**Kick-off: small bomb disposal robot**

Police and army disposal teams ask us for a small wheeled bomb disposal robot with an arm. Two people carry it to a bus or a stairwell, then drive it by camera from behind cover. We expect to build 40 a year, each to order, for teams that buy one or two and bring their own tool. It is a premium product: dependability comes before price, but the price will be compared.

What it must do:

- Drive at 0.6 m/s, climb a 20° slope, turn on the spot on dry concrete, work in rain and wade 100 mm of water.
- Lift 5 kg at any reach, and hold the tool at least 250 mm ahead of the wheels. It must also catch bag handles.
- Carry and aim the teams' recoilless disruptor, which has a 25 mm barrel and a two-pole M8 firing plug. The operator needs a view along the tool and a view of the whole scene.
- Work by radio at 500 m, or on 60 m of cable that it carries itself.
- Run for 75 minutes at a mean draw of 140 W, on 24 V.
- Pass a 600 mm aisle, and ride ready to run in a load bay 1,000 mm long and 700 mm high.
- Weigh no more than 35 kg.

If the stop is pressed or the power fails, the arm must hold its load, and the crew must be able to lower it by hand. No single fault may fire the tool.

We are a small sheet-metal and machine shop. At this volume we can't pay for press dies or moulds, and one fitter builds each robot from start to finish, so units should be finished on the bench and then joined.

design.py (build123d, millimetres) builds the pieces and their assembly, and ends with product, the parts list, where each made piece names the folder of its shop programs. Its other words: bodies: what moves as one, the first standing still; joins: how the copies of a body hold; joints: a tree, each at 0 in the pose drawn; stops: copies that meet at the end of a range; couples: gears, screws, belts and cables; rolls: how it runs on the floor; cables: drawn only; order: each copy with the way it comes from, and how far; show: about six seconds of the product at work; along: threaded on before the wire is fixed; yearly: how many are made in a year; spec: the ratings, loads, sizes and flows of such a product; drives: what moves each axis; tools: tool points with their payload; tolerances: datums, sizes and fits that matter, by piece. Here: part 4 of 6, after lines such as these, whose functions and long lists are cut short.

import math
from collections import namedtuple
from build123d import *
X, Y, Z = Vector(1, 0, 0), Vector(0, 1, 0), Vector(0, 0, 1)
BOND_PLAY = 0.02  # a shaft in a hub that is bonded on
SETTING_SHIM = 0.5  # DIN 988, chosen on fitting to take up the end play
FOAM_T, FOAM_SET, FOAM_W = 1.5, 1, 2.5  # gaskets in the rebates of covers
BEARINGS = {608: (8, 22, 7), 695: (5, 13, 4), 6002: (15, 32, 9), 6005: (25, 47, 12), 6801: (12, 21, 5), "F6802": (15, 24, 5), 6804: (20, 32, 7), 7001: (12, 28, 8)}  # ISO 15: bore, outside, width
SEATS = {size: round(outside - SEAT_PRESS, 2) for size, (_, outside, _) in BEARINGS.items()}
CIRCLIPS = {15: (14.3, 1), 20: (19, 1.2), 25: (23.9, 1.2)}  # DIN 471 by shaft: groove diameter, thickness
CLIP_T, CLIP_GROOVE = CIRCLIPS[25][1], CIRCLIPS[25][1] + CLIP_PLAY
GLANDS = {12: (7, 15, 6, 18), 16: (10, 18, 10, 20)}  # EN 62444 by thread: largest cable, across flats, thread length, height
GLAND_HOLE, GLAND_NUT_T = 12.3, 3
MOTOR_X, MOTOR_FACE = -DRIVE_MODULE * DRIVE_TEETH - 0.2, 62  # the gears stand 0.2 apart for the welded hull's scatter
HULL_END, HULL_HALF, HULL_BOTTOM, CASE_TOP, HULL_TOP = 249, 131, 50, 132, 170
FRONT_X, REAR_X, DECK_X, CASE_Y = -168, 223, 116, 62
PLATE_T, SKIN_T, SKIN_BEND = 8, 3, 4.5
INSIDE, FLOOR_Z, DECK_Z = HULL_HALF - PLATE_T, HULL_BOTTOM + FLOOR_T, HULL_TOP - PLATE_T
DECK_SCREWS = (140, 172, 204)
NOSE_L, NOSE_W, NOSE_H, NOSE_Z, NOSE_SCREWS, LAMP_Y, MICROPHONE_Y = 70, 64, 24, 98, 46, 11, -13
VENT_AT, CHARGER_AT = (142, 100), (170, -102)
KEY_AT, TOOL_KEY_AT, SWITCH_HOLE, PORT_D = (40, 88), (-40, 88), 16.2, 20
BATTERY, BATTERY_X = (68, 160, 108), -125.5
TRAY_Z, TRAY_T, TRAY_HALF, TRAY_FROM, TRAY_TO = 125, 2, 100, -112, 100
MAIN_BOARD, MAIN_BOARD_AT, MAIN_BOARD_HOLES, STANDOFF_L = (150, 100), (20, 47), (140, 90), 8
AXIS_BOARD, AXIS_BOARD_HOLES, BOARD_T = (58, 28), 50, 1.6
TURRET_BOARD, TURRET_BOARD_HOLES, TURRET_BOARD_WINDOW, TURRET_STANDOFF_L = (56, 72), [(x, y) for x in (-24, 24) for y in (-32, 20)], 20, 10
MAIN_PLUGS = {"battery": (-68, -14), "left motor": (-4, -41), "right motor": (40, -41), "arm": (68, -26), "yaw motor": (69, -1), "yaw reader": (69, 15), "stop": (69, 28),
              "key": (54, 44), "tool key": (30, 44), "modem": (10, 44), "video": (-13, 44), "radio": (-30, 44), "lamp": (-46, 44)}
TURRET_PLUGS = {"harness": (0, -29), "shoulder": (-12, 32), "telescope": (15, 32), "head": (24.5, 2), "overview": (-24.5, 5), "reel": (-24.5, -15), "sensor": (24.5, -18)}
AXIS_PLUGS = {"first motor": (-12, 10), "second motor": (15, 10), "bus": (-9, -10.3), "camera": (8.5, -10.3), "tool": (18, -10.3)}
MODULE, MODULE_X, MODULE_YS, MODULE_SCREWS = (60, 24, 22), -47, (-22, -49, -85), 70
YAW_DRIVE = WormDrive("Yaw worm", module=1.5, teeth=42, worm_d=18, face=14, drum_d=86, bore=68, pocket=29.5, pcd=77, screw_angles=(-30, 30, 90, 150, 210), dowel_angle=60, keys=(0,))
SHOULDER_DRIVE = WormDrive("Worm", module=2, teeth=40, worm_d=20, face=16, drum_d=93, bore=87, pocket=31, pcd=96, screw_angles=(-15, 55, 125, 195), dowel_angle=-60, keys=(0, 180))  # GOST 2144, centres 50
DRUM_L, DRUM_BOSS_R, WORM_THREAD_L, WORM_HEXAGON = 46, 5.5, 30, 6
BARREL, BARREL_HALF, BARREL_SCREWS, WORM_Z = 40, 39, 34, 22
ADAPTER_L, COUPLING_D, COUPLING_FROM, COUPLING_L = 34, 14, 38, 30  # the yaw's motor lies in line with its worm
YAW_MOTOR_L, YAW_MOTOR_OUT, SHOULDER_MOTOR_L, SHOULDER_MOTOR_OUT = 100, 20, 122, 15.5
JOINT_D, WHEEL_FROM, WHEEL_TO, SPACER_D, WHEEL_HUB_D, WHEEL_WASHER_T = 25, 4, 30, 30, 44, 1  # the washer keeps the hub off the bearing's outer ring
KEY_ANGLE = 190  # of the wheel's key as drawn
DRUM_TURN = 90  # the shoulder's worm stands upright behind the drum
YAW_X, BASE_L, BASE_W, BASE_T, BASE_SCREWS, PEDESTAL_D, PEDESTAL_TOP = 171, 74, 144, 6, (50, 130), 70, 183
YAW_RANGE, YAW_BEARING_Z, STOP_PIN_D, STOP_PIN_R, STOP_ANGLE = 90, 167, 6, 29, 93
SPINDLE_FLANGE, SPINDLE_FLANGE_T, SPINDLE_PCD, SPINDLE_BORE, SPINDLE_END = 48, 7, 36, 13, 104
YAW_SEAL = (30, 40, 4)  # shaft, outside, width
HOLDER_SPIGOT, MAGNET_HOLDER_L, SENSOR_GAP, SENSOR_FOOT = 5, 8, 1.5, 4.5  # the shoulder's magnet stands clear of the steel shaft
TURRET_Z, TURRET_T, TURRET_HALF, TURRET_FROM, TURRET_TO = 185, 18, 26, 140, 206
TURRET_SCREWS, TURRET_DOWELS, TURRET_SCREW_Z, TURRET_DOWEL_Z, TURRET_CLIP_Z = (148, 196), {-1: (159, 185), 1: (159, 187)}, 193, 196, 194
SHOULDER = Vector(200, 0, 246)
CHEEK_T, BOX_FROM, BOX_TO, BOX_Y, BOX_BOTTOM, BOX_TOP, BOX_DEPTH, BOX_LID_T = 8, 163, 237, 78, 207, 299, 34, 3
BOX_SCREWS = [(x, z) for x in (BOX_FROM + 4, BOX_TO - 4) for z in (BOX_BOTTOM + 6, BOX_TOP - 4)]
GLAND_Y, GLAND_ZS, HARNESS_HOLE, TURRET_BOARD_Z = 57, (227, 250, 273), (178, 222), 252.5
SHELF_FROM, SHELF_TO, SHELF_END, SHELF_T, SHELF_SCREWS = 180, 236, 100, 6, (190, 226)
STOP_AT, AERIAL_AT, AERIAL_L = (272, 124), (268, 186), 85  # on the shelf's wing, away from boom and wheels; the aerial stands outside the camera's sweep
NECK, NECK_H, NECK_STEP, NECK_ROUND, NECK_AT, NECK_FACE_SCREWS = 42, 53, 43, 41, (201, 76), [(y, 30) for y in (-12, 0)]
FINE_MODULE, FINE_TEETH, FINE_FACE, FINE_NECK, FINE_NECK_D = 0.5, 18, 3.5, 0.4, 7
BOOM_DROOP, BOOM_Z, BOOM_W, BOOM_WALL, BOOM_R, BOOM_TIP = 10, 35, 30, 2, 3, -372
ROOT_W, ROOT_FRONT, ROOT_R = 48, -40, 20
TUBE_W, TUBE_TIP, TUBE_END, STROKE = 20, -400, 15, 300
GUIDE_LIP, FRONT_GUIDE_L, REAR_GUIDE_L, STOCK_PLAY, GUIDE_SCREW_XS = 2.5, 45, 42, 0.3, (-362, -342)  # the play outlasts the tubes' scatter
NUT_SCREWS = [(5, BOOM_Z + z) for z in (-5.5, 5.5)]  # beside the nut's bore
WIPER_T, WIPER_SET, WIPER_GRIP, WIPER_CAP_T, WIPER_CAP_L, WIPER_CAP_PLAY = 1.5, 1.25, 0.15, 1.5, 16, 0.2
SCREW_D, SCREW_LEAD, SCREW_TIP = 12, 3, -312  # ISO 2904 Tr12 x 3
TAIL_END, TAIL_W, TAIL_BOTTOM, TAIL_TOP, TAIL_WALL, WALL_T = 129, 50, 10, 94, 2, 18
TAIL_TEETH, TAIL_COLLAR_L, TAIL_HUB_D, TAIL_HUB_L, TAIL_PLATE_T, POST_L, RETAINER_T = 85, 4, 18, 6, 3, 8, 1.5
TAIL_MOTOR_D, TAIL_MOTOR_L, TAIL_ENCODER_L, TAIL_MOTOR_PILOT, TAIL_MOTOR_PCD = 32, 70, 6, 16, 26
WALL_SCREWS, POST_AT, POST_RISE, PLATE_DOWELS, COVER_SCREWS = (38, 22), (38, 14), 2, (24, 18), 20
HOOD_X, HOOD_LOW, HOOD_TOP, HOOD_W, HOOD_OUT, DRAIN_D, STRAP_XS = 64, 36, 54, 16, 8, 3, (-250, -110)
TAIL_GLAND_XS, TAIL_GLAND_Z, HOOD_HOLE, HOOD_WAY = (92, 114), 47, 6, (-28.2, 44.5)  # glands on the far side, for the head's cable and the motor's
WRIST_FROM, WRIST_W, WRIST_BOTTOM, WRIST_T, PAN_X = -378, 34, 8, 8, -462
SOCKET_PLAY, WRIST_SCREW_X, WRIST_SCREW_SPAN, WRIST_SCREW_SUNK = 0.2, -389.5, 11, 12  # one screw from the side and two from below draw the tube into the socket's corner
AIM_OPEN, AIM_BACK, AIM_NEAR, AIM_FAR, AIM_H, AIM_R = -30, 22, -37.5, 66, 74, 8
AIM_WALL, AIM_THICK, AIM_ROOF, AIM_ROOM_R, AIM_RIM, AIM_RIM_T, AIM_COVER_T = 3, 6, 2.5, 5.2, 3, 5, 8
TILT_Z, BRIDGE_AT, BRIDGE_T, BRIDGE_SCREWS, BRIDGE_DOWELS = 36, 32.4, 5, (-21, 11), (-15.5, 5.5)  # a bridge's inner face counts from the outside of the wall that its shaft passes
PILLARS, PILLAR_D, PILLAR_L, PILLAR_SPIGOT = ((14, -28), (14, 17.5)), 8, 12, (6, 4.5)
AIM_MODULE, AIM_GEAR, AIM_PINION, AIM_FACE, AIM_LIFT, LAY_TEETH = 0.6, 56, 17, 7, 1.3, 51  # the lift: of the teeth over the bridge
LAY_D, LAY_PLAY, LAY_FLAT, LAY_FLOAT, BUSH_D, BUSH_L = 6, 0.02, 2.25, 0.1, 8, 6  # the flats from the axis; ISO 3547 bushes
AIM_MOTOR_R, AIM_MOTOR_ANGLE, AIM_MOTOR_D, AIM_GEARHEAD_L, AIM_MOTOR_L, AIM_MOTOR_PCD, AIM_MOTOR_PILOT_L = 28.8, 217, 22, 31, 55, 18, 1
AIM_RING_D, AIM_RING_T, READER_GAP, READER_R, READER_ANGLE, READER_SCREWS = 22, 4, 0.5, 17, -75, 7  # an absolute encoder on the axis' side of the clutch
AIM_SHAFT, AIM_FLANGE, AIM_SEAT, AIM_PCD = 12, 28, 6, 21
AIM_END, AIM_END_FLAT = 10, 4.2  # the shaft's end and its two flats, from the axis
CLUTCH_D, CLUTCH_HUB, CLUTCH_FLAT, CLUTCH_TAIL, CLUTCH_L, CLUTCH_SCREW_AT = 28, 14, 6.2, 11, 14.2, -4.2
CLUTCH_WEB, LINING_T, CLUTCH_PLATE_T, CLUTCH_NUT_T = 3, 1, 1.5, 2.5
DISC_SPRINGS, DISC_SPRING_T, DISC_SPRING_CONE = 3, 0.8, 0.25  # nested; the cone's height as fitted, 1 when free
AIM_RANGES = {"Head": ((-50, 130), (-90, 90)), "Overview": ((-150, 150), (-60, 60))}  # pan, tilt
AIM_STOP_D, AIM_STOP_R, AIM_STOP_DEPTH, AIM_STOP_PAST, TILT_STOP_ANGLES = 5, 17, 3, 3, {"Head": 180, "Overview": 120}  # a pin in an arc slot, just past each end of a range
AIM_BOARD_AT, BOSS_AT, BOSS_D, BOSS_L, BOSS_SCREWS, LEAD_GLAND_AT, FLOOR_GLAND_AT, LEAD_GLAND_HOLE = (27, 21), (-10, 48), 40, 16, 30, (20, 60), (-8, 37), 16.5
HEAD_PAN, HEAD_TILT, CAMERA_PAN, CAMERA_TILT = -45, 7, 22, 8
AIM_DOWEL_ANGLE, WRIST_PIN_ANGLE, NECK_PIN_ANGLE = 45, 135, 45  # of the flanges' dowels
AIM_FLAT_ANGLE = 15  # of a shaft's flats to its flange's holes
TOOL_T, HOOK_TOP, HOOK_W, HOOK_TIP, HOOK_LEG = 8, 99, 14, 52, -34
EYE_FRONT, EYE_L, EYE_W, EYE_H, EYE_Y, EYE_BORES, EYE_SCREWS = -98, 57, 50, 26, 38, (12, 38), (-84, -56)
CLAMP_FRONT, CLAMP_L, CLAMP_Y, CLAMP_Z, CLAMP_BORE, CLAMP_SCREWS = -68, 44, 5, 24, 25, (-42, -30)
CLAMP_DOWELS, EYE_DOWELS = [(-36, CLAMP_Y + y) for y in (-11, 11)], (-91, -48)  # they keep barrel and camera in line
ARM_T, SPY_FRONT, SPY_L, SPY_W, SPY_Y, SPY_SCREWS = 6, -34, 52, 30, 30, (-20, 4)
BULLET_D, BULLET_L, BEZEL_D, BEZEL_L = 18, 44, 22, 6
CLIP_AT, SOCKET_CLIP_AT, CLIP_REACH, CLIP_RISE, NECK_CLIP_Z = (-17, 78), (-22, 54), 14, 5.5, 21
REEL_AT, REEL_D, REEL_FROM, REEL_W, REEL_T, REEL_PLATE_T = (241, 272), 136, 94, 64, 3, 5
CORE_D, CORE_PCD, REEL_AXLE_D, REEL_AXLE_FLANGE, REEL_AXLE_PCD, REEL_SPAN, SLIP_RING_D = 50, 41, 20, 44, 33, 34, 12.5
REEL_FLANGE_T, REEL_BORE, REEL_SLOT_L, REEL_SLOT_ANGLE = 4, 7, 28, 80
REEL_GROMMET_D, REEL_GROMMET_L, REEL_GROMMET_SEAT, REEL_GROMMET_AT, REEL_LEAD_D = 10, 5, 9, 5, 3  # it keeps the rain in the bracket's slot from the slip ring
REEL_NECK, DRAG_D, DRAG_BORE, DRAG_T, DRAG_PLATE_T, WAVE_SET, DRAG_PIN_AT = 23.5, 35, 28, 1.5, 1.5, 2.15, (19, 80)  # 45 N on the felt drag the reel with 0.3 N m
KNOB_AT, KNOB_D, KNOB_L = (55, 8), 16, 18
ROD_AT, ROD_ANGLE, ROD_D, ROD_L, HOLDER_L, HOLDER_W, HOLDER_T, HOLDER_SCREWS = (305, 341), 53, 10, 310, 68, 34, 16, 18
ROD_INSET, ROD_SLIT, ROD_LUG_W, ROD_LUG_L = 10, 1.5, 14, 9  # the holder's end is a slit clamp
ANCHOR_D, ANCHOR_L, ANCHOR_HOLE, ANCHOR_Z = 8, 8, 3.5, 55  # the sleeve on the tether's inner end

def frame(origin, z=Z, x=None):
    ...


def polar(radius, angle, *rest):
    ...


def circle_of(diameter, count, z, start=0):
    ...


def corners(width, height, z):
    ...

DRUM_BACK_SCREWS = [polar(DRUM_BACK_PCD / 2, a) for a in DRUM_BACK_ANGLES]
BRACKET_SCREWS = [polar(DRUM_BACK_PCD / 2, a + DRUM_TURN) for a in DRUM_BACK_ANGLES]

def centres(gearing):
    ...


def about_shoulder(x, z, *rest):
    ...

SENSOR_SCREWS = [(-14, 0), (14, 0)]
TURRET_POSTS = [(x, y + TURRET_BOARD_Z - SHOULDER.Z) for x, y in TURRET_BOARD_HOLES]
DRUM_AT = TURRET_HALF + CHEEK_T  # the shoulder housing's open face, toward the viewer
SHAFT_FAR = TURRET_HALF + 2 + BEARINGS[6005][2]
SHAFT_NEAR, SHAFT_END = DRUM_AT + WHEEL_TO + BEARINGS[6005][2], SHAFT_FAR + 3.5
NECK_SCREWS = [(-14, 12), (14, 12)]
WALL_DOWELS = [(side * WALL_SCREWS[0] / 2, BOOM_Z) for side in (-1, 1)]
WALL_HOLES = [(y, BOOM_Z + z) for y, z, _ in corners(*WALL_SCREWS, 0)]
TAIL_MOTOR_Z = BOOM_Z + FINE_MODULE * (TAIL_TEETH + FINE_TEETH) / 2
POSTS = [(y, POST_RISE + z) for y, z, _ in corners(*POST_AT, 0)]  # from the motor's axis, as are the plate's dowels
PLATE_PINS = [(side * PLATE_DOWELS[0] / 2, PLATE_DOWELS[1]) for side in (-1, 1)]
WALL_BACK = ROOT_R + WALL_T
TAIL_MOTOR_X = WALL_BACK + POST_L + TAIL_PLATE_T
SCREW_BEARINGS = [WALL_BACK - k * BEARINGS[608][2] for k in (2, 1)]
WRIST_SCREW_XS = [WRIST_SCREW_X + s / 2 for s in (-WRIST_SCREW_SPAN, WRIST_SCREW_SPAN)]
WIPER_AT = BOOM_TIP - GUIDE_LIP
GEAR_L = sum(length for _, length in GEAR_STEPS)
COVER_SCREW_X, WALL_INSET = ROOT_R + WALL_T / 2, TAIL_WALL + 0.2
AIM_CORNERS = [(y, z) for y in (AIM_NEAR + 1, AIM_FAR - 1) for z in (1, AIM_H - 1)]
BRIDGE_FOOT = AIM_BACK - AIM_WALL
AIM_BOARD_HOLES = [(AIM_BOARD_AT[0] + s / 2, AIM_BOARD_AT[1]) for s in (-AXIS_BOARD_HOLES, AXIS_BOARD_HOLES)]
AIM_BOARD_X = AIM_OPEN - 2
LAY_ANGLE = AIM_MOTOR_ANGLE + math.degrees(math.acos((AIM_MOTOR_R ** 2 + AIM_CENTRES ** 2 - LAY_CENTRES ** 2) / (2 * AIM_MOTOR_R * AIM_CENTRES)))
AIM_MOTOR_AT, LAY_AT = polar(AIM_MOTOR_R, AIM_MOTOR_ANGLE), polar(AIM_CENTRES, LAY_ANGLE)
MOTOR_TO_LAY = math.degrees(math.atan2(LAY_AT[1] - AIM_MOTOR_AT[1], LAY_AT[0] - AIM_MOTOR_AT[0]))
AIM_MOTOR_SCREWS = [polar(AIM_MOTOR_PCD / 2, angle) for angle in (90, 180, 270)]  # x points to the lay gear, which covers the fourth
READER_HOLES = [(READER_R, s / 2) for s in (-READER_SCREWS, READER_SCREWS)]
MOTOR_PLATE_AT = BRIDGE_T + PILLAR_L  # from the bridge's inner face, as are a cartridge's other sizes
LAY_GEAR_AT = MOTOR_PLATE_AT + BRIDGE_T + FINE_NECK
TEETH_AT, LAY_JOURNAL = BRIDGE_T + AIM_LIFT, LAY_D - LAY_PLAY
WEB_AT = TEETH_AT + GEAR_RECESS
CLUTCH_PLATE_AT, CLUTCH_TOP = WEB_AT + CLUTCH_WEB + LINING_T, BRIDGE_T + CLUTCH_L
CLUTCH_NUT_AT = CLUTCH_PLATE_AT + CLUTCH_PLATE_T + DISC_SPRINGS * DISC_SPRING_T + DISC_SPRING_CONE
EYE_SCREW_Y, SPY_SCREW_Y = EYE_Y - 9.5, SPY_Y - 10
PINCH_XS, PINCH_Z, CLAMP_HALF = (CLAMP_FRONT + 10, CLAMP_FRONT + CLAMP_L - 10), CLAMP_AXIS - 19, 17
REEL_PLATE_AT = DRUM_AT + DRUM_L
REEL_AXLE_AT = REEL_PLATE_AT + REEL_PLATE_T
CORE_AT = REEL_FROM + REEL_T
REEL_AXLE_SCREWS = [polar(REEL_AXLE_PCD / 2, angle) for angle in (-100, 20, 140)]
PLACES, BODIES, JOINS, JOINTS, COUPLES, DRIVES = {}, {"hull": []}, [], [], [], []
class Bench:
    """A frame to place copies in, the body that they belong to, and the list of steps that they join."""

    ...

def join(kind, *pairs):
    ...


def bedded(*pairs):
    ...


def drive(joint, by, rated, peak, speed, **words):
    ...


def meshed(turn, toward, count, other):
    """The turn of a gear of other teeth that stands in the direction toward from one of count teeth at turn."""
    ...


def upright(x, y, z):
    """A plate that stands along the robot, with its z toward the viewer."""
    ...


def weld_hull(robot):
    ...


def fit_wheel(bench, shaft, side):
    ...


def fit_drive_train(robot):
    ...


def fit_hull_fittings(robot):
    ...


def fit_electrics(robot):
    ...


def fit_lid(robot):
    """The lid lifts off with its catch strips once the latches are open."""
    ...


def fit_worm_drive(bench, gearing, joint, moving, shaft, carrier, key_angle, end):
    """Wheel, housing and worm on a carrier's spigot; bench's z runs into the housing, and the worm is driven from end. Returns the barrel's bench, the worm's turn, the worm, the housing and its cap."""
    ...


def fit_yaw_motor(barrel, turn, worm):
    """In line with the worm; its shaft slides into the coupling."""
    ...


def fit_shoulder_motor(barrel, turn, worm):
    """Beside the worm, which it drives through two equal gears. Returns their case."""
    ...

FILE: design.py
def fit_deck(robot):
    deck = robot.aside()
    axis = deck.at(Pos(YAW_X, 0, 0))
    plate = deck.put("Deck", Pos(0, 0, DECK_Z))
    base = axis.put("Base plate", Pos(0, 0, HULL_TOP), Z)
    axis.screws("Thread lock button screw M6x14", corners(*BASE_SCREWS, HULL_TOP + BASE_T))
    deck.put("Breather", Pos(*VENT_AT, HULL_TOP), Z, 20)
    deck.put("Charging socket", Pos(*CHARGER_AT, HULL_TOP), Z, 30)
    ring = axis.bearing(6005, YAW_BEARING_Z, -Z, "turret", "hull", base)
    join("press", (axis.put("Yaw seal", Pos(0, 0, PEDESTAL_TOP - YAW_SEAL[2]), Z, 10), base))
    turret = axis.at(body="turret")
    spindle = turret.put("Spindle", Rot(0, 0, 180 - KEY_ANGLE), Z, 100)
    join("press", (ring, spindle))
    turret.put("Yaw spacer", Pos(0, 0, DECK_Z - WHEEL_FROM + SETTING_SHIM), -Z, 80)
    drum = axis.at(frame((0, 0, DECK_Z), -Z, -X))
    fit_yaw_motor(*fit_worm_drive(drum, YAW_DRIVE, "yaw", "turret", spindle, plate, KEY_ANGLE, 1)[:3])
    join("glue", (turret.put("Encoder ring", Pos(0, 0, SPINDLE_END + 2), -Z, 20), spindle))
    reader = drum.at(Pos(*DRUM_BACK_SCREWS[2], DRUM_L) * Rot(0, 0, 180))
    reader.put("Encoder reader", way=Z, travel=20)
    reader.screws("Thread lock button screw M5x12", [(0, 0, 4)])
    table = turret.aside(Pos(0, 0, TURRET_Z))
    floor = table.put("Turret floor")
    join("press", (table.put(f"Dowel {STOP_PIN_D}x24", Pos(STOP_PIN_R, 0, -5), -Z, 25), floor))
    table.put("Cable clip", frame((TURRET_FROM - YAW_X, 0, TURRET_CLIP_Z - TURRET_Z), -X, Z), -X, 20)
    table.screws("Thread lock button screw M3x6", [(TURRET_FROM - YAW_X - 1.5, 0, TURRET_CLIP_Z - TURRET_Z)], -X)
    table.grommet("floor", Pos(0, 0, TURRET_T), floor)
    turret.mount("turret floor", table, Z, 30)
    turret.screws("Thread lock cap screw M5x12", circle_of(SPINDLE_PCD, 6, TURRET_Z + TURRET_T - 6))
    robot.mount("deck", deck, Z)
    bedded(*[(plate, other) for other in (base, "Rear wall-1", "Side plate-1", "Side plate-2")])
    robot.screws("Thread lock button screw M4x16", [(x, side * (HULL_HALF - PLATE_T / 2), HULL_TOP) for x in DECK_SCREWS for side in (-1, 1)])
    axis.hinge("yaw", "hull", "turret", range=[-YAW_RANGE, YAW_RANGE], after={"shoulder": 25})  # its stop pin lies just past each end


BOOM = Pos(SHOULDER) * Rot(0, -BOOM_DROOP, 0)
HEAD = BOOM * Pos(PAN_X, 0, WRIST_BOTTOM + WRIST_T + AIM_SEAT) * Rot(0, 0, HEAD_PAN)
OVERVIEW = Pos(*NECK_AT, BOX_TOP + SHELF_T + NECK_H + AIM_SEAT) * Rot(0, 0, CAMERA_PAN)
REEL = upright(REEL_AT[0], 0, REEL_AT[1])
TOOL_SOCKET_AT = Vector(SOCKET_CLIP_AT[0] + CLIP_REACH, SOCKET_CLIP_AT[1], -TOOL_T - CLIP_RISE)
TETHER_END = Vector(479, -143, 348)
ROD = upright(ROD_AT[0], -REEL_AXLE_AT, ROD_AT[1]) * Rot(0, 0, ROD_ANGLE)


def tilt_flange(angle):
    return upright(0, AIM_FAR + AIM_SEAT, TILT_Z) * Rot(0, 0, -angle)


def fit_cheek(turret, side, name, group):
    pins = turret.several("Dowel 4x10", [frame((x, side * (TURRET_HALF - 4.5), TURRET_DOWEL_Z), side * Y) for x in TURRET_DOWELS[side]], side * Y)
    join("press", *[(pin, "Turret floor-1") for pin in pins])
    turret.mount(name, group, side * Y, 70)
    turret.screws("Thread lock button screw M6x16", [(x, side * (DRUM_AT - 3.5), TURRET_SCREW_Z) for x in TURRET_SCREWS], side * Y)


def fit_shoulder(robot):
    turret = robot.at(body="turret")
    pivot = turret.at(upright(*SHOULDER))
    far = turret.aside()
    cheek = far.put("Far cheek", Pos(SHOULDER))
    ring = far.at(upright(*SHOULDER)).bearing(6005, -SHAFT_FAR, Z, "boom", "turret", cheek)
    far.grommet("cheek", upright(HARNESS_HOLE[0], TURRET_HALF, HARNESS_HOLE[1]), cheek)
    fit_cheek(turret, 1, "far cheek", far)
    boom = robot.aside(BOOM, "boom")
    join("weld", (boom.put("Boom root"), boom.put("Boom tube", way=Z)))
    join("press", *[(pin, "Boom root-1") for pin in boom.several("Dowel 3x12", [frame((ROOT_R - 6, *p), X) for p in WALL_DOWELS], X)])
    boom.several("Cable strap", [Pos(x, 0, 0) for x in STRAP_XS], None, in_place="tied")
    join("tie", *[(f"Cable strap-{k + 1}", "Boom tube-1") for k in range(len(STRAP_XS))])
    keyed = Bench(pivot.place * Rot(0, 0, KEY_ANGLE), "boom", boom.steps)
    axle_ = keyed.aside()
    shaft = axle_.put("Shoulder shaft")
    axle_.key("Key 8x7x40", Location(), shaft)
    holder = axle_.put("Magnet holder", frame((0, 0, -SHAFT_END), -Z, X), -Z, 10)
    join("glue", (holder, shaft), (axle_.put("Sensor magnet", Pos(0, 0, -SHAFT_END - MAGNET_HOLDER_L), -Z, 10), holder))
    keyed.mount("shoulder shaft", axle_, Z, 100)
    keyed.put("Cheek spacer", Pos(0, 0, -TURRET_HALF - 2), -Z, 60)
    robot.mount("boom", boom, [-28 * Y, 120 * Z])
    join("press", (ring, shaft))
    keyed = pivot.at(Rot(0, 0, KEY_ANGLE), "boom")
    keyed.circlip("Circlip 25", -SHAFT_FAR - CLIP_T, -Z, shaft, 35)
    keyed.put("Shoulder spacer", Pos(0, 0, ROOT_W / 2), Z, 70)
    near = pivot.aside()
    cheek = near.put("Near cheek", Pos(0, 0, TURRET_HALF))
    join("press", (near.put("Shoulder seal", frame((0, 0, DRUM_AT + 3), -Z, X), Z, 15), cheek))
    fit_cheek(turret, -1, "near cheek", near)
    *worm, housing, cap = fit_worm_drive(pivot.at(Pos(0, 0, DRUM_AT) * Rot(0, 0, DRUM_TURN)), SHOULDER_DRIVE, "shoulder", "boom", shaft, cheek, KEY_ANGLE - DRUM_TURN, -1)
    plate, cover = fit_shoulder_motor(*worm)
    bedded((housing, cheek), (housing, cap), (housing, plate), (plate, cover))
    # The controller keeps the arm off the hull: from level, the boom dips 15 degrees over the lid, and rises 47 when its tail box is slewed over the deck; the whole range is given
    pivot.hinge("shoulder", "turret", "boom", -Z, range=[BOOM_DROOP - 25, BOOM_DROOP + 80])
    for x, way, heights in ((BOX_FROM, -X, GLAND_ZS), (BOX_TO, X, GLAND_ZS[:2])):
        turret.several("Cable gland", [frame((x, GLAND_Y, z), way, Y) for z in heights], way, 15)
    turret.put("Twin gland", frame((BOX_TO, GLAND_Y, GLAND_ZS[2]), X, Y), X, 15)
    place = pivot.at(Pos(0, 0, -BOX_Y - BOX_LID_T))
    lid = place.aside()
    plate = lid.put("Junction lid")
    join("press", *[(post, plate) for post in lid.several("Long standoff", [Pos(*p) for p in TURRET_POSTS], -Z)])
    lid.put("Angle sensor", Pos(0, 0, BOX_LID_T), Z)
    lid.several("Sealing washer", [frame((*p, 0), -Z) for p in SENSOR_SCREWS], -Z, 10)
    lid.screws("Thread lock button screw M3x8", [(*p, -0.5) for p in SENSOR_SCREWS], -Z)
    lid.put("Turret board", Pos(0, TURRET_BOARD_Z - SHOULDER.Z, TURRET_STANDOFF_L), Z)
    lid.screws("Thread lock button screw M3x6", [(*p, TURRET_STANDOFF_L + BOARD_T) for p in TURRET_POSTS])
    join("glue", (lid.put("Junction gasket", Pos(0, 0, BOX_LID_T), Z), plate))
    place.mount("junction lid", lid, -Z, 40)
    place.screws("Thread lock button screw M3x10", [about_shoulder(x, z, 0) for x, z in BOX_SCREWS], -Z)


def stop_pin(face, angle, length, carrier):
    """It stands from the face that a shaft's flange lies on into the housing's arc slot."""
    pin = face.put(f"Dowel {AIM_STOP_D}x{length}", Pos(polar(AIM_STOP_R, angle, AIM_SEAT + AIM_STOP_DEPTH - 0.5 - length)), Z, 20)
    join("press", (pin, carrier))


def fit_telescope(robot):
    boom = robot.at(BOOM, "boom")
    unit = boom.aside()
    spindle, slide = unit.at(frame((0, 0, BOOM_Z), X, Z), "lead screw"), unit.at(body="inner tube")
    wall = unit.put("Drive wall")
    rings = [spindle.bearing(608, z, Z, "lead screw", "boom", wall) for z in SCREW_BEARINGS]
    unit.put("Bearing retainer", frame((WALL_BACK, 0, BOOM_Z), X, Y), X, 10)
    screw, nut = spindle.step([spindle.copy("Lead screw"), slide.copy("Lead nut")], -Z, 60)
    join("press", *[(ring, screw) for ring in rings])
    join("glue", (spindle.put("Screw steady", Pos(0, 0, SCREW_TIP - 8), -Z, 15), screw))  # retaining compound
    join("press", *[(pin, wall) for pin in unit.several("Dowel 3x20", [frame((TAIL_MOTOR_X - 20, y, TAIL_MOTOR_Z + z), X) for y, z in PLATE_PINS], X)])
    slide.put("Inner tube", way=-X, travel=360)
    slide.put("Rear guide", way=-X, travel=440)
    for side in (-1, 1):
        slide.screws("Thread lock button screw M3x5", [(x, side * TUBE_W / 2, z) for x, z in NUT_SCREWS], side * Y)  # their tips stay 0.6 off the lead screw
    boom.mount("telescope", unit, X, 440)
    boom.screws("Thread lock button screw M3x25", [(WALL_BACK + RETAINER_T, *p) for p in WALL_HOLES], X)
    spindle = boom.at(frame((0, 0, BOOM_Z), X, Z), "lead screw")
    gear = spindle.put("Tail gear", Pos(0, 0, WALL_BACK), Z, 30)
    spindle.put("Thread lock thin nut", Pos(0, 0, WALL_BACK + GEAR_L), Z, 15)
    spindle.screws("Thread lock set screw M4x5", [(8.5, 0, WALL_BACK + GEAR_L - TAIL_HUB_L / 2)], X)
    face = boom.at(frame((TAIL_MOTOR_X, 0, TAIL_MOTOR_Z), X, Y))
    face.several("Post", [Pos(*p, WALL_BACK - TAIL_MOTOR_X) for p in POSTS], Z)
    motor = face.aside()
    rotor = motor.at(Rot(0, 0, meshed(90, 90, TAIL_TEETH, FINE_TEETH)), "telescope rotor")
    motor.put("Tail motor plate", Pos(0, 0, -TAIL_PLATE_T))
    parts = motor.step([motor.copy("Telescope motor"), rotor.copy("Telescope motor shaft")], Z, 35)
    motor.screws("Thread lock countersunk screw M3x8", circle_of(TAIL_MOTOR_PCD, 4, -TAIL_PLATE_T, 45), -Z)
    pinion = rotor.put("Motor pinion", frame((0, 0, WALL_BACK + TAIL_COLLAR_L + FINE_FACE - TAIL_MOTOR_X), -Z, X), -Z, 15)
    join("glue", (pinion, parts[1]))  # retaining compound; the flat carries the torque
    face.mount("telescope motor", motor, Z, 40)
    face.screws("Thread lock cap screw M3x16", [(*p, 0) for p in POSTS])
    case = boom.aside()
    cover = case.put("Tail cover")
    for x in TAIL_GLAND_XS:
        mouth = case.at(frame((x, TAIL_W / 2, TAIL_GLAND_Z), Y, X))
        mouth.put("Cable gland", way=Z, travel=15)
        mouth.put("Small gland nut", Pos(0, 0, -TAIL_WALL - GLAND_NUT_T), -Z, 10)
    boom.mount("tail cover", case, X, 115)
    bedded((cover, wall), (wall, "Boom root-1"))
    for z, way in ((TAIL_BOTTOM, -Z), (TAIL_TOP, Z)):
        boom.screws("Thread lock button screw M3x8", [(COVER_SCREW_X, y / 2, z) for y in (-COVER_SCREWS, COVER_SCREWS)], way)
    guide = boom.put("Front guide", way=-X, travel=80)
    boom.put("Wiper", frame((WIPER_AT, 0, BOOM_Z), -X, Y), -X, 30)
    boom.put("Wiper cap", way=-X, travel=50)
    wrist = boom.at(body="inner tube")
    wrist.put("Tube plug", way=-X, travel=30)
    bracket = wrist.put("Wrist bracket", way=-X, travel=30)
    stop_pin(wrist.at(Pos(PAN_X, 0, WRIST_BOTTOM + WRIST_T)), 0, 16, bracket)
    for side in (-1, 1):
        boom.screws("Thread lock button screw M3x6", [(GUIDE_SCREW_XS[0], side * (BOOM_W / 2 + WIPER_CAP_PLAY + WIPER_CAP_T), BOOM_Z)], side * Y)
        boom.screws("Thread lock button screw M3x4", [(GUIDE_SCREW_XS[1], side * BOOM_W / 2, BOOM_Z)], side * Y)  # all four are pegs in shear, 100 N each at the stroke's end, and stay clear of the inner tube
    wrist.screws("Thread lock cap screw M4x20", [(WRIST_SCREW_X, -WRIST_W / 2, BOOM_Z)], -Y)
    wrist.several("Thread lock cap screw M4x16", [frame((x, 0, WRIST_BOTTOM + WRIST_SCREW_SUNK), -Z) for x in WRIST_SCREW_XS], -Z, 35)
    JOINTS.append({"name": "telescope", "type": "slide", "on": "boom", "moves": "inner tube", "at": boom.point(GUIDE_SCREW_XS[0], 0, BOOM_Z), "axis": boom.way(-X), "range": [0, STROKE]})
    spindle.hinge("lead screw", "boom", "lead screw")
    face.hinge("telescope rotor", "boom", "telescope rotor")
    COUPLES.append({"follows": "lead screw", "drive": "telescope", "ratio": 360 / SCREW_LEAD, "between": [screw, nut], "unit": True})
    COUPLES.append({"follows": "telescope rotor", "drive": "lead screw", "ratio": -TAIL_TEETH / FINE_TEETH, "between": [pinion, gear]})
    drive("telescope", parts, 280, 400, 30)  # 280 N ask 0.39 N m of the screw at a friction of 0.15, and 86 mN m at 2830 rpm of the motor
    return [{"joint": "telescope", "at": 0, "between": [nut, wall]}, {"joint": "telescope", "at": STROKE, "between": ["Rear guide-1", guide]}]


def build_clutch(bench):
    """The gear between its linings on the hub; the nut is set with a torque wrench, and locked."""
    clutch = bench.aside()
    hub = clutch.put("Clutch hub")
    clutch.put("Clutch lining", Pos(0, 0, WEB_AT - LINING_T), Z, 20)
    gear = clutch.put("Aiming gear", Pos(0, 0, TEETH_AT), Z, 20)
    springs = [("Disc spring", CLUTCH_PLATE_AT + CLUTCH_PLATE_T + k * DISC_SPRING_T) for k in range(DISC_SPRINGS)]
    for piece, z in (("Clutch lining", WEB_AT + CLUTCH_WEB), ("Clutch plate", CLUTCH_PLATE_AT), *springs, ("Thread lock clutch nut", CLUTCH_NUT_AT)):
        clutch.put(piece, Pos(0, 0, z), Z, 20)
    return clutch, hub, gear


def build_cartridge(bench, joint, side, geared, turn):
    """Motor, two spur stages, clutch and encoder on a bridge and a motor plate; side -1 turns both plates over. Returns the cartridge, the clutch's hub and its bearing's inner ring."""
    unit, over, lay, rotor = bench.aside(), frame((0, 0, BRIDGE_T), -Z, X), f"{joint} lay shaft", f"{joint} rotor"
    way_up = Location() if side > 0 else over
    lay_at, motor_at, *pillars = ((x, side * y) for x, y in (LAY_AT, AIM_MOTOR_AT, *PILLARS))
    lay_turn = meshed(turn, side * LAY_ANGLE, AIM_GEAR, AIM_PINION)
    shaft = unit.at(Pos(lay_at) * Rot(0, 0, lay_turn), lay)
    bridge = unit.put("Bridge", way_up)
    inner = unit.at(over).bearing("F6802", 0, Z, geared, bench.body, bridge)  # its flange keeps the shaft in the box
    join("press", (unit.put("Lay bush", Pos(lay_at), Z, 10), bridge))
    wheel = unit.at(Rot(0, 0, turn), geared)
    clutch, hub, gear = build_clutch(wheel)
    wheel.mount(f"{joint} clutch", clutch, Z, 20)
    wheel.circlip("Circlip 15", -CIRCLIPS[15][1], -Z, hub)
    join("glue", (wheel.put("Axis ring", Pos(0, 0, -CLUTCH_TAIL), -Z, 10), hub))
    reader = unit.at(Rot(0, 0, side * READER_ANGLE))
    reader.put("Axis reader", way=-Z, travel=15)
    reader.screws("Thread lock cap screw M2x16", [(*p, -CLUTCH_TAIL) for p in READER_HOLES], -Z)
    pinion = shaft.put("Aiming pinion", way=Z, travel=20)
    unit.several("Pillar", [Pos(*p, BRIDGE_T) for p in pillars], Z, 10)
    unit.screws("Thread lock button screw M4x6", [(*p, 0) for p in pillars], -Z)
    top = unit.aside(Pos(0, 0, MOTOR_PLATE_AT))
    face = top.at(Pos(motor_at) * Rot(0, 0, side * MOTOR_TO_LAY))
    turning = top.at(Pos(motor_at) * Rot(0, 0, meshed(lay_turn, side * MOTOR_TO_LAY + 180, LAY_TEETH, FINE_TEETH)), rotor)
    plate = top.put("Aiming motor plate", way_up)
    join("press", (top.put("Lay bush", Pos(*lay_at, BRIDGE_T - BUSH_L), -Z, 10), plate))
    pilot = face.bearing(695, AIM_MOTOR_PILOT_L, Z, rotor, bench.body, plate)
    motor = face.step([face.copy("Aiming motor", frame((0, 0, 0), -Z, X)), turning.copy("Aiming motor shaft", frame((0, 0, 0), -Z, X))], -Z, 25)
    face.screws("Thread lock cap screw M2x8", [(*p, BRIDGE_T) for p in AIM_MOTOR_SCREWS])
    driver = turning.put("Motor pinion", Pos(0, 0, BRIDGE_T + FINE_NECK), Z, 10)
    unit.mount(f"{joint} motor plate", top, Z, 70)
    unit.screws("Thread lock button screw M4x6", [(*p, MOTOR_PLATE_AT + BRIDGE_T) for p in pillars])
    follower = shaft.put("Lay gear", Pos(0, 0, LAY_GEAR_AT), Z, 10)
    join("glue", (driver, motor[1]), (pilot, motor[1]), (follower, pinion))  # retaining compound; the flats carry the torque
    shaft.hinge(lay, bench.body, lay)
    turning.hinge(rotor, bench.body, rotor)
    COUPLES.append({"follows": lay, "drive": joint, "ratio": -AIM_GEAR / AIM_PINION, "between": [pinion, gear]})
    COUPLES.append({"follows": rotor, "drive": lay, "ratio": -LAY_TEETH / FINE_TEETH, "between": [driver, follower]})
    drive(joint, motor, 7, 11, 18)
    return unit, hub, inner


def fit_aiming_axis(box, housing, joint, mouth, side, geared, flats, hand):
    """mouth: on the outside of the wall that the shaft passes, z inward; clutch and shaft belong to the body geared, their flats turned by flats."""
    bench = box.at(mouth * frame((0, 0, BRIDGE_AT), -Z, hand * X))
    turn = (-flats - 90) % 180 + 90  # the set screw looks out of the box
    unit, hub, inner = build_cartridge(bench, joint, side, geared, turn)
    pins = bench.several("Dowel 3x8", [frame((AIM_BACK, side * s, BRIDGE_T / 2), -X) for s in BRIDGE_DOWELS], X, 12)
    join("press", *[(pin, housing) for pin in pins])
    bench.mount(f"{joint} cartridge", unit, -X, 60)
    bench.screws("Thread lock painted screw M3x8", [(AIM_BACK, side * s, BRIDGE_T / 2) for s in BRIDGE_SCREWS], X)
    place = box.at(mouth * Rot(0, 0, flats), geared)
    spindle = place.aside()
    shaft = spindle.put("Aiming shaft")
    join("press", (spindle.put("Dowel 4x10", Pos(polar(AIM_PCD / 2, AIM_DOWEL_ANGLE - AIM_FLAT_ANGLE, -11)), -Z, 15), shaft))
    ring, outer = spindle.step([spindle.copy("Bearing 6801 inner ring"), spindle.copy("Bearing 6801 outer ring", body=box.body)], Z, 45)  # pressed on by its inner ring, with the flange on the anvil
    place.mount(f"{joint} shaft", spindle, -Z, 60)
    join("press", (ring, shaft), (inner, hub))
    join("glue", (outer, housing))  # medium-strength retaining compound seals the seat; the wall's shoulder takes the thrust
    join("glue", (shaft, hub))  # retaining compound takes the play from the flats
    bench.at(Rot(0, 0, turn), geared).screws("Thread lock set screw M4x4", [(AIM_END_FLAT - BOND_PLAY / 2 + 4, 0, CLUTCH_SCREW_AT)], X, 30 * X)


def axis_board_place(hand):
    return frame((hand * AIM_BOARD_X, *AIM_BOARD_AT), hand * X, hand * Y)


def build_aiming_box(robot, place, name, hand, parent, child, pin_angle, pan, tilt, **before_tilt):
    pan_range, tilt_range = AIM_RANGES[name]
    box = robot.aside(place, name.lower() + " box")
    housing = box.put(f"{name} housing")
    if hand > 0:
        box.grommet("head", frame((BRIDGE_FOOT, *BOSS_AT), -X), housing)
    far = upright(0, AIM_FAR, TILT_Z)
    mouth = box.at(frame((AIM_BACK, *LEAD_GLAND_AT), X, Z) if hand > 0 else frame((-FLOOR_GLAND_AT[0], FLOOR_GLAND_AT[1], 0), -Z, Y))
    mouth.put("Lead gland", way=Z, travel=15)
    mouth.put("Gland nut", Pos(0, 0, -(AIM_WALL if hand > 0 else AIM_THICK) - 3), -Z, 10)
    fit_aiming_axis(box, housing, f"{name.lower()} pan", Location(), -hand, parent, pin_angle - pan - AIM_DOWEL_ANGLE + AIM_FLAT_ANGLE, hand)
    fit_aiming_axis(box, housing, f"{name.lower()} tilt", far, hand, child, AIM_FLAT_ANGLE - tilt, hand)
    cover = box.aside()
    shell = cover.put(f"{name} cover")
    join("glue", (cover.put("Aiming gasket", Pos(hand * (AIM_OPEN - FOAM_SET + FOAM_T / 2) - FOAM_T / 2, 0, 0), hand * X, 10), shell))
    cover.put("Axis board", axis_board_place(hand), hand * X, 20)
    cover.screws("Thread lock button screw M3x6", [(hand * (AIM_BOARD_X + BOARD_T), *p) for p in AIM_BOARD_HOLES], hand * X)
    outside = hand * (AIM_OPEN - AIM_COVER_T)
    if hand > 0:
        boss = box.at(frame((AIM_BACK, *BOSS_AT), X, Y))
        bedded((boss.put("Cable boss", way=Z, travel=10), housing))
        boss.screws("Thread lock cap screw M3x12", [(s / 2, 0, BOSS_L - 7) for s in (-BOSS_SCREWS, BOSS_SCREWS)])
        boss.put("Cable gland", Pos(0, 0, BOSS_L), Z, 15)
    box.mount(f"{name.lower()} cover", cover, -hand * X, 30)
    box.screws("Thread lock button screw M3x12", [(outside, *p) for p in AIM_CORNERS], -hand * X)
    box.hinge(f"{name.lower()} pan", parent, box.body, range=[a - pan for a in pan_range])
    box.at(far).hinge(f"{name.lower()} tilt", box.body, child, -Z, range=[a - tilt for a in tilt_range], **before_tilt)
    return box


def fit_camera_block(bench, piece, front, length, y, depth, bores, contents, screws, screw_y, screw):
    housing = bench.put(piece, way=-Z, travel=20)
    bench.screws(screw, [(x, screw_y, 0) for x in screws])
    for bore, unit in zip(bores, contents):
        bench.put(unit, frame((front, y, -depth - bore), -X), -X, 55)
        bench.grommet("camera", frame((front + length, y, -depth - bore), X), housing)
        bench.screws("Thread lock set screw M3x4", [(front + 8, y - BULLET_D / 2 - 3.975, -depth - bore)], -Y)


def fit_head(robot):
    box = build_aiming_box(robot, HEAD, "Head", 1, "inner tube", "tool holder", WRIST_PIN_ANGLE, HEAD_PAN, HEAD_TILT, after={"shoulder": 25, "head pan": -HEAD_PAN})
    flange = box.at(tilt_flange(HEAD_TILT), "tool holder")
    tool = flange.aside()
    plate = tool.put("Tool plate")
    join("press", (tool.put("Dowel 5x20", Pos(HOOK_TIP, HOOK_TOP - HOOK_W / 2, -TOOL_T), Z), plate))
    stop_pin(tool, TILT_STOP_ANGLES["Head"], 16, plate)
    pins = tool.several("Dowel 4x10", [Pos(*p, -TOOL_T - 5) for p in CLAMP_DOWELS], -Z) + tool.several("Dowel 3x8", [Pos(x, EYE_SCREW_Y, -TOOL_T - 4) for x in EYE_DOWELS], -Z)
    join("press", *[(pin, plate) for pin in pins])
    fit_camera_block(tool, "Head camera housing", EYE_FRONT, EYE_L, EYE_Y, TOOL_T, EYE_BORES, ("Camera", "Lamp"), EYE_SCREWS, EYE_SCREW_Y, "Thread lock button screw M3x12")
    tool.put("Tool clamp", way=-Z, travel=60)
    tool.screws("Thread lock button screw M5x16", [(x, CLAMP_Y, 0) for x in CLAMP_SCREWS])
    tool.screws("Cap screw M4x30", [(x, CLAMP_Y - CLAMP_HALF, PINCH_Z) for x in PINCH_XS], -Y)
    tool.put("Cable clip", Pos(*CLIP_AT) * Rot(0, 0, -90), Z, 20)  # on the stem's inner face, clear of the hook's throat
    tool.screws("Thread lock button screw M3x8", [(*CLIP_AT, 1.5)])
    clip = tool.put("Cable clip", frame((*SOCKET_CLIP_AT, -TOOL_T), -Z, X), -Z, 20)
    join("clamp", (tool.put("Tool socket", frame(TOOL_SOCKET_AT, Y), -Y, 20), clip))
    tool.screws("Thread lock button screw M3x8", [(*SOCKET_CLIP_AT, -TOOL_T - 1.5)], -Z)
    flange.mount("tool holder", tool, -Z, 30)
    flange.screws("Thread lock cap screw M3x12", circle_of(AIM_PCD, 4, -TOOL_T), -Z)
    wrist = robot.at(BOOM * Pos(PAN_X, 0, WRIST_BOTTOM), "inner tube")
    wrist.mount("head", box, Z, 60)
    wrist.screws("Thread lock cap screw M3x12", circle_of(AIM_PCD, 4, 0), -Z)


def fit_overview(robot):
    turret = robot.at(body="turret")
    box = build_aiming_box(robot, OVERVIEW, "Overview", -1, "turret", "overview camera", NECK_PIN_ANGLE, CAMERA_PAN, CAMERA_TILT)
    flange = box.at(tilt_flange(CAMERA_TILT), "overview camera")
    arm = flange.aside()
    stop_pin(arm, TILT_STOP_ANGLES["Overview"], 14, arm.put("Camera arm"))
    fit_camera_block(arm, "Overview camera housing", SPY_FRONT, SPY_L, SPY_Y, ARM_T, [SPY_W / 2], ["Camera"], SPY_SCREWS, SPY_SCREW_Y, "Thread lock countersunk screw M3x10")
    flange.mount("overview camera", arm, -Z, 30)
    flange.screws("Thread lock button screw M3x10", circle_of(AIM_PCD, 4, -ARM_T), -Z)
    neck = Bench(Pos(*NECK_AT, BOX_TOP + SHELF_T), "turret", box.steps)
    post = neck.aside()
    stop_pin(post.at(Pos(0, 0, NECK_H)), 0, 16, post.put("Camera neck"))
    neck.mount("camera neck", post, -Z, 20)
    neck.several("Thread lock cap screw M3x30", [frame(p, -Z) for p in circle_of(AIM_PCD, 4, NECK_H - 25)], -Z, 65)
    neck.put("Cable clip", frame((-NECK / 2, 11, NECK_CLIP_Z), -X, -Z), -X, 20)
    neck.screws("Thread lock button screw M3x6", [(-NECK / 2 - 1.5, 11, NECK_CLIP_Z)], -X)
    neck.screws("Thread lock button screw M3x5", [(-NECK / 2, *p) for p in NECK_FACE_SCREWS], -X)
    shelf = turret.aside(Pos(0, 0, BOX_TOP))
    shelf.put("Camera shelf")
    for piece, nut, nut_t, at in (("Stop button", "Switch nut", 4, STOP_AT), ("Antenna", "Small gland nut", GLAND_NUT_T, AERIAL_AT)):
        shelf.put(piece, Pos(*at, SHELF_T), Z, 40)
        shelf.put(nut, Pos(*at, -nut_t), -Z, 35)
    turret.mount("camera shelf", shelf, Z, 60)
    turret.screws("Thread lock countersunk screw M4x14", [(x, TURRET_HALF + CHEEK_T, BOX_TOP + SHELF_T) for x in SHELF_SCREWS])
    turret.mount("overview camera and box", box, Z)
    turret.screws("Thread lock button screw M4x14", [(NECK_AT[0] + x, NECK_AT[1] + y, BOX_TOP) for x, y in NECK_SCREWS], -Z)

def fit_reel(robot):
    turret = robot.at(body="turret")
    bracket = turret.aside()
    stub = bracket.at(REEL * Pos(0, 0, REEL_AXLE_AT))
    axle_ = stub.put("Reel axle")
    join("press", (stub.put("Reel grommet", Pos(0, 0, REEL_GROMMET_AT), -Z, 15), axle_))
    bracket.put("Reel bracket", upright(SHOULDER.X, -REEL_PLATE_AT, SHOULDER.Z), Y)
    stub.screws("Thread lock countersunk screw M3x8", [(*p, REEL_FLANGE_T) for p in REEL_AXLE_SCREWS])
    join("press", (stub.put("Dowel 3x8", Pos(polar(*DRAG_PIN_AT, 0)), Z, 15), axle_))
    stub.put("Wave spring", Pos(0, 0, REEL_FLANGE_T), Z)
    plate = stub.put("Drag plate", Pos(0, 0, REEL_FLANGE_T + WAVE_SET), Z)
    felt = stub.put("Drag washer", Pos(0, 0, REEL_FLANGE_T + WAVE_SET + DRAG_PLATE_T), Z)
    join("glue", (felt, plate))
    holder = bracket.at(ROD)
    clamp = holder.put("Rod holder", way=Z)
    holder.screws("Thread lock button screw M5x14", [(s / 2, 0, -REEL_PLATE_T) for s in (-HOLDER_SCREWS, HOLDER_SCREWS)], -Z)
    guide = holder.at(frame((-HOLDER_W / 2, 0, HOLDER_L - ROD_INSET), X))
    rod = guide.put("Guide rod", way=Z, travel=50)
    holder.screws("Thread lock cap screw M4x16", [(0, HOLDER_T / 2, HOLDER_L)], Y)
    join("clamp", (rod, clamp))
    join("glue", *[(guide.put("Eyelet", frame((0, 0, z), way), way, 15), rod) for z, way in ((0, -Z), (ROD_L, Z))])
    turret.mount("reel bracket", bracket, -Y, 40)
    turret.screws("Thread lock button screw M5x12", [(SHOULDER.X + x, -REEL_AXLE_AT, SHOULDER.Z + z) for x, z in BRACKET_SCREWS], -Y)
    place = robot.at(REEL * Pos(0, 0, CORE_AT), "reel")
    reel = place.aside()
    core = reel.put("Reel core")
    for z, way in ((0, -Z), (REEL_SPAN - BEARINGS[6804][2], Z)):
        reel.bearing(6804, z, way, "turret", "reel", core, axle_, 50)
    flange = reel.put("Inner flange", Pos(0, 0, -REEL_T), -Z, 20)
    reel.screws("Thread lock countersunk screw M3x10", circle_of(CORE_PCD, 3, -REEL_T), -Z)
    place.mount("reel", reel, Z, 60)
    place.at(body="turret").circlip("Circlip 20", REEL_SPAN, Z, axle_, 40)
    end = Pos(0, 0, REEL_SPAN + CLIP_GROOVE + 2)
    stator, rotor = place.step([place.copy("Slip ring stator", end, "turret"), place.copy("Slip ring rotor", end)], Z, 50)
    driver = place.put("Slip ring driver", end * Pos(0, 0, 2.5), Z, 30)
    join("glue", (stator, axle_))
    join("press", (driver, core), (driver, rotor))
    seated = math.sqrt((SEATS[6804] / 2) ** 2 - (ANCHOR_D / 2) ** 2)
    join("glue", (place.put("Tether anchor", frame((0, seated, ANCHOR_Z), -Y), Z, 20), core))  # crimped on the tether's aramid, it bears on the core's bore; sealant closes the hole
    outer = place.aside(Pos(0, 0, REEL_W))
    outer.put("Outer flange")
    outer.put("Reel knob", Pos(*KNOB_AT, REEL_T), Z, 20)
    outer.screws("Thread lock countersunk screw M4x12", [(*KNOB_AT, 0)], -Z)
    place.mount("outer flange", outer, Z, 20)
    place.screws("Thread lock painted screw M3x8", circle_of(CORE_PCD, 3, REEL_W + REEL_T))
    place.put("Tether coil", in_place="wound")
    turret.put("Tether plug", Pos(TETHER_END), -Z, 40)
    place.hinge("reel", "turret", "reel", holds_by=[felt, flange])


robot = Bench()
weld_hull(robot)
fit_hull_fittings(robot)
AXLES = fit_drive_train(robot)
fit_electrics(robot)
fit_deck(robot)
fit_lid(robot)
fit_shoulder(robot)
STOPS = fit_telescope(robot)
fit_head(robot)
fit_overview(robot)
fit_reel(robot)
WHEELS = [fit_wheel(*axle_) for axle_ in AXLES]


# ---- Cables

def cable(d, *runs, finish="black rubber"):
    """runs: a bench, then points in its frame; a fourth entry of a point is the cable's direction there."""
    stops = [(bench, p) for bench, *points in runs for p in points]
    spots = [Vector(bench.point(*p[:3])) for bench, p in stops]
    legs = [(b - a).normalized() for a, b in zip(spots, spots[1:])]
    ways = [bench.way(p[3].normalized()) if len(p) > 3 else list((a + b).normalized()) for (bench, p), a, b in zip(stops, legs[:1] + legs, legs + legs[-1:])]
    return {"d": d, "finish": finish, "through": [[bench.body, list(spot), way] for (bench, _), spot, way in zip(stops, spots, ways)]}


def coiled(middle, radius, pitch):
    """Four points a turn round a curve through middle."""
    curve = Edge.make_spline([Vector(p) for p in middle])
    count, points = 4 * round(curve.length / pitch), []
    for k in range(count + 1):
        along = curve.tangent_at(k / count)
        across = (Y - along * along.Y).normalized()
        x, y = polar(1, 90 * k)
        out = across * x + along.cross(across) * y
        points.append((*(curve.position_at(k / count) + out * radius), (along.cross(out) * radius + along * (pitch / math.tau)).normalized()))
    return points


def main_plug(name, height=9):
    x, y = MAIN_PLUGS[name]
    return (MAIN_BOARD_AT[0] + x, MAIN_BOARD_AT[1] + y, TRAY_Z + STANDOFF_L + BOARD_T + height)


def axis_plug(board, name):
    return (board, (*AXIS_PLUGS[name], BOARD_T + 7))


def turret_plug(board, name, height=7):
    return (board, (*TURRET_PLUGS[name], BOARD_T + height))


def module_socket(k):
    return (MODULE_X + MODULE[0] / 2 + 2, MODULE_YS[k], TRAY_Z + TRAY_T + 15.5, X)


def hull_cables(hull):
    socket, socket_z, groove = BATTERY_X + BATTERY[0] / 2 + 8, FLOOR_Z + 92.5, FRONT_X + PLATE_T - 2
    return [
        cable(6, (hull, (socket, 30, socket_z, X), (-66, 31, 154), main_plug("battery", 17)), finish="red rubber"),
        cable(4, (hull, (*CHARGER_AT, 154, -Z), (158, -102, 143), (128, -103, 148), (20, -106, 150), (-50, -98, 159), (-72, -60, 162), (-74, 20, 164), (-68, 52, 158), (-74, 60, socket_z + 1.5), (socket, 60, socket_z, -X)), finish="red rubber"),
        cable(5, (hull, (MOTOR_X + 7, 80, 115, X), (-34, 71, 117), (-18, 54, 115), (2, 28, 109), (12, -4, 112), (16, -16.5, 132, Z), (16, -10, 152), main_plug("left motor", 16))),
        cable(5, (hull, (-MOTOR_X + 7, -80, 115, X), (90, -66, 113), (92, -36, 112), (74, -17, 120), (62, -16.5, 138), (60, -9, 153), main_plug("right motor", 16))),
        cable(4, (hull, (YAW_X - BARREL_HALF - ADAPTER_L - YAW_MOTOR_L + 6, 11.3 - centres(YAW_DRIVE), DECK_Z - WORM_Z + 11.3, Y + Z), (9, -14, 162), (40, 30, 165, X + Y), (74, 46, 158), main_plug("yaw motor"))),
        cable(3, (hull, (YAW_X - 8, 36, 113.5, -X), (140, 52, 112), (116, 60, 128), (106, 62, 148), main_plug("yaw reader"))),
        cable(3, (hull, (REAR_X - 30, *KEY_AT, -X), (160, 48, 92), (124, 72, 112), (112, 82, 146), (90, 88, 154), main_plug("key"))),
        cable(3, (hull, (REAR_X - 30, *TOOL_KEY_AT, -X), (160, -34, 78), (124, 4, 68), (114, 60, 88), (114, 86, 124), (108, 90, 154), (80, 96, 160), main_plug("tool key"))),
        cable(2.5, (hull, (FRONT_X - NOSE_L + BEZEL_L + BULLET_L, LAMP_Y, NOSE_Z, X), (FRONT_X - 2, 2, NOSE_Z, X), (groove, 2, NOSE_Z + 8, Z), (groove - 1.5, 2, 159, Z), (groove + 5.5, 2, 166, X), (-96, 8, 165), (-50, 76, 162), main_plug("lamp"))),
        cable(2.5, (hull, (FRONT_X - NOSE_L + 7, MICROPHONE_Y, NOSE_Z, X), (FRONT_X - 50, MICROPHONE_Y, NOSE_Z, X), (FRONT_X - 2, -2, NOSE_Z, X), (groove, -2, NOSE_Z + 8, Z), (groove - 1.5, -2, 159, Z), (groove + 5.5, -2, 166, X),
                    (-90, -8, 165), (-20, -46, 160), (-7, -50, 150), (*module_socket(1)[:3], -X))),
        *[cable(3, (hull, module_socket(k), (-5, MODULE_YS[k] + 3, 153), (-12, MODULE_YS[k] + 22, 165, Y), (main_plug(name)[0], 70, 165, Y), (*main_plug(name), -Z))) for k, name in enumerate(("radio", "video", "modem"))],
        cable(2.5, (hull, module_socket(0), (-5, -29, 141), (-5, -42, 141), (*module_socket(1)[:3], -X)))]


def through_gland(x, z, dy=0):
    """Out of the junction box."""
    way = X if x == BOX_TO else -X
    return [(x + way.X * out, GLAND_Y + dy, z, way) for out in (-7, 18)]


def into_tail(x):
    return [(x, TAIL_W / 2 + out, TAIL_GLAND_Z, -Y) for out in (GLANDS[12][3], -GLANDS[12][2])]


def cartridge_cables(box, hand, board):
    """The leads of motors and read heads."""
    def led(d, plug, *points):
        return cable(d, (box, *[(hand * x, y, z) for x, y, z in points]), axis_plug(board, plug))
    pan, tilt = ([], [(-17, 24, 36), (-20, 33, 33)])[::hand]
    return [led(2.5, "first motor", (-13.5, -11.8, 67), (-6, -2, 66), (-6, 7, 54), (-10, 11, 43), *pan),
            led(2, "first motor", (3.4, -12.7, 43.4), (-1, -11, 51), (-8, -3, 49), (-12, 7, 42), *pan),
            led(2.5, "second motor", (-17.5, -1, 43.8), (-16, 3, 39), *tilt),
            led(2, "second motor", (3.4, 22.6, 48.7), (-1, 16, 47), (-10, 14, 41), *tilt)]
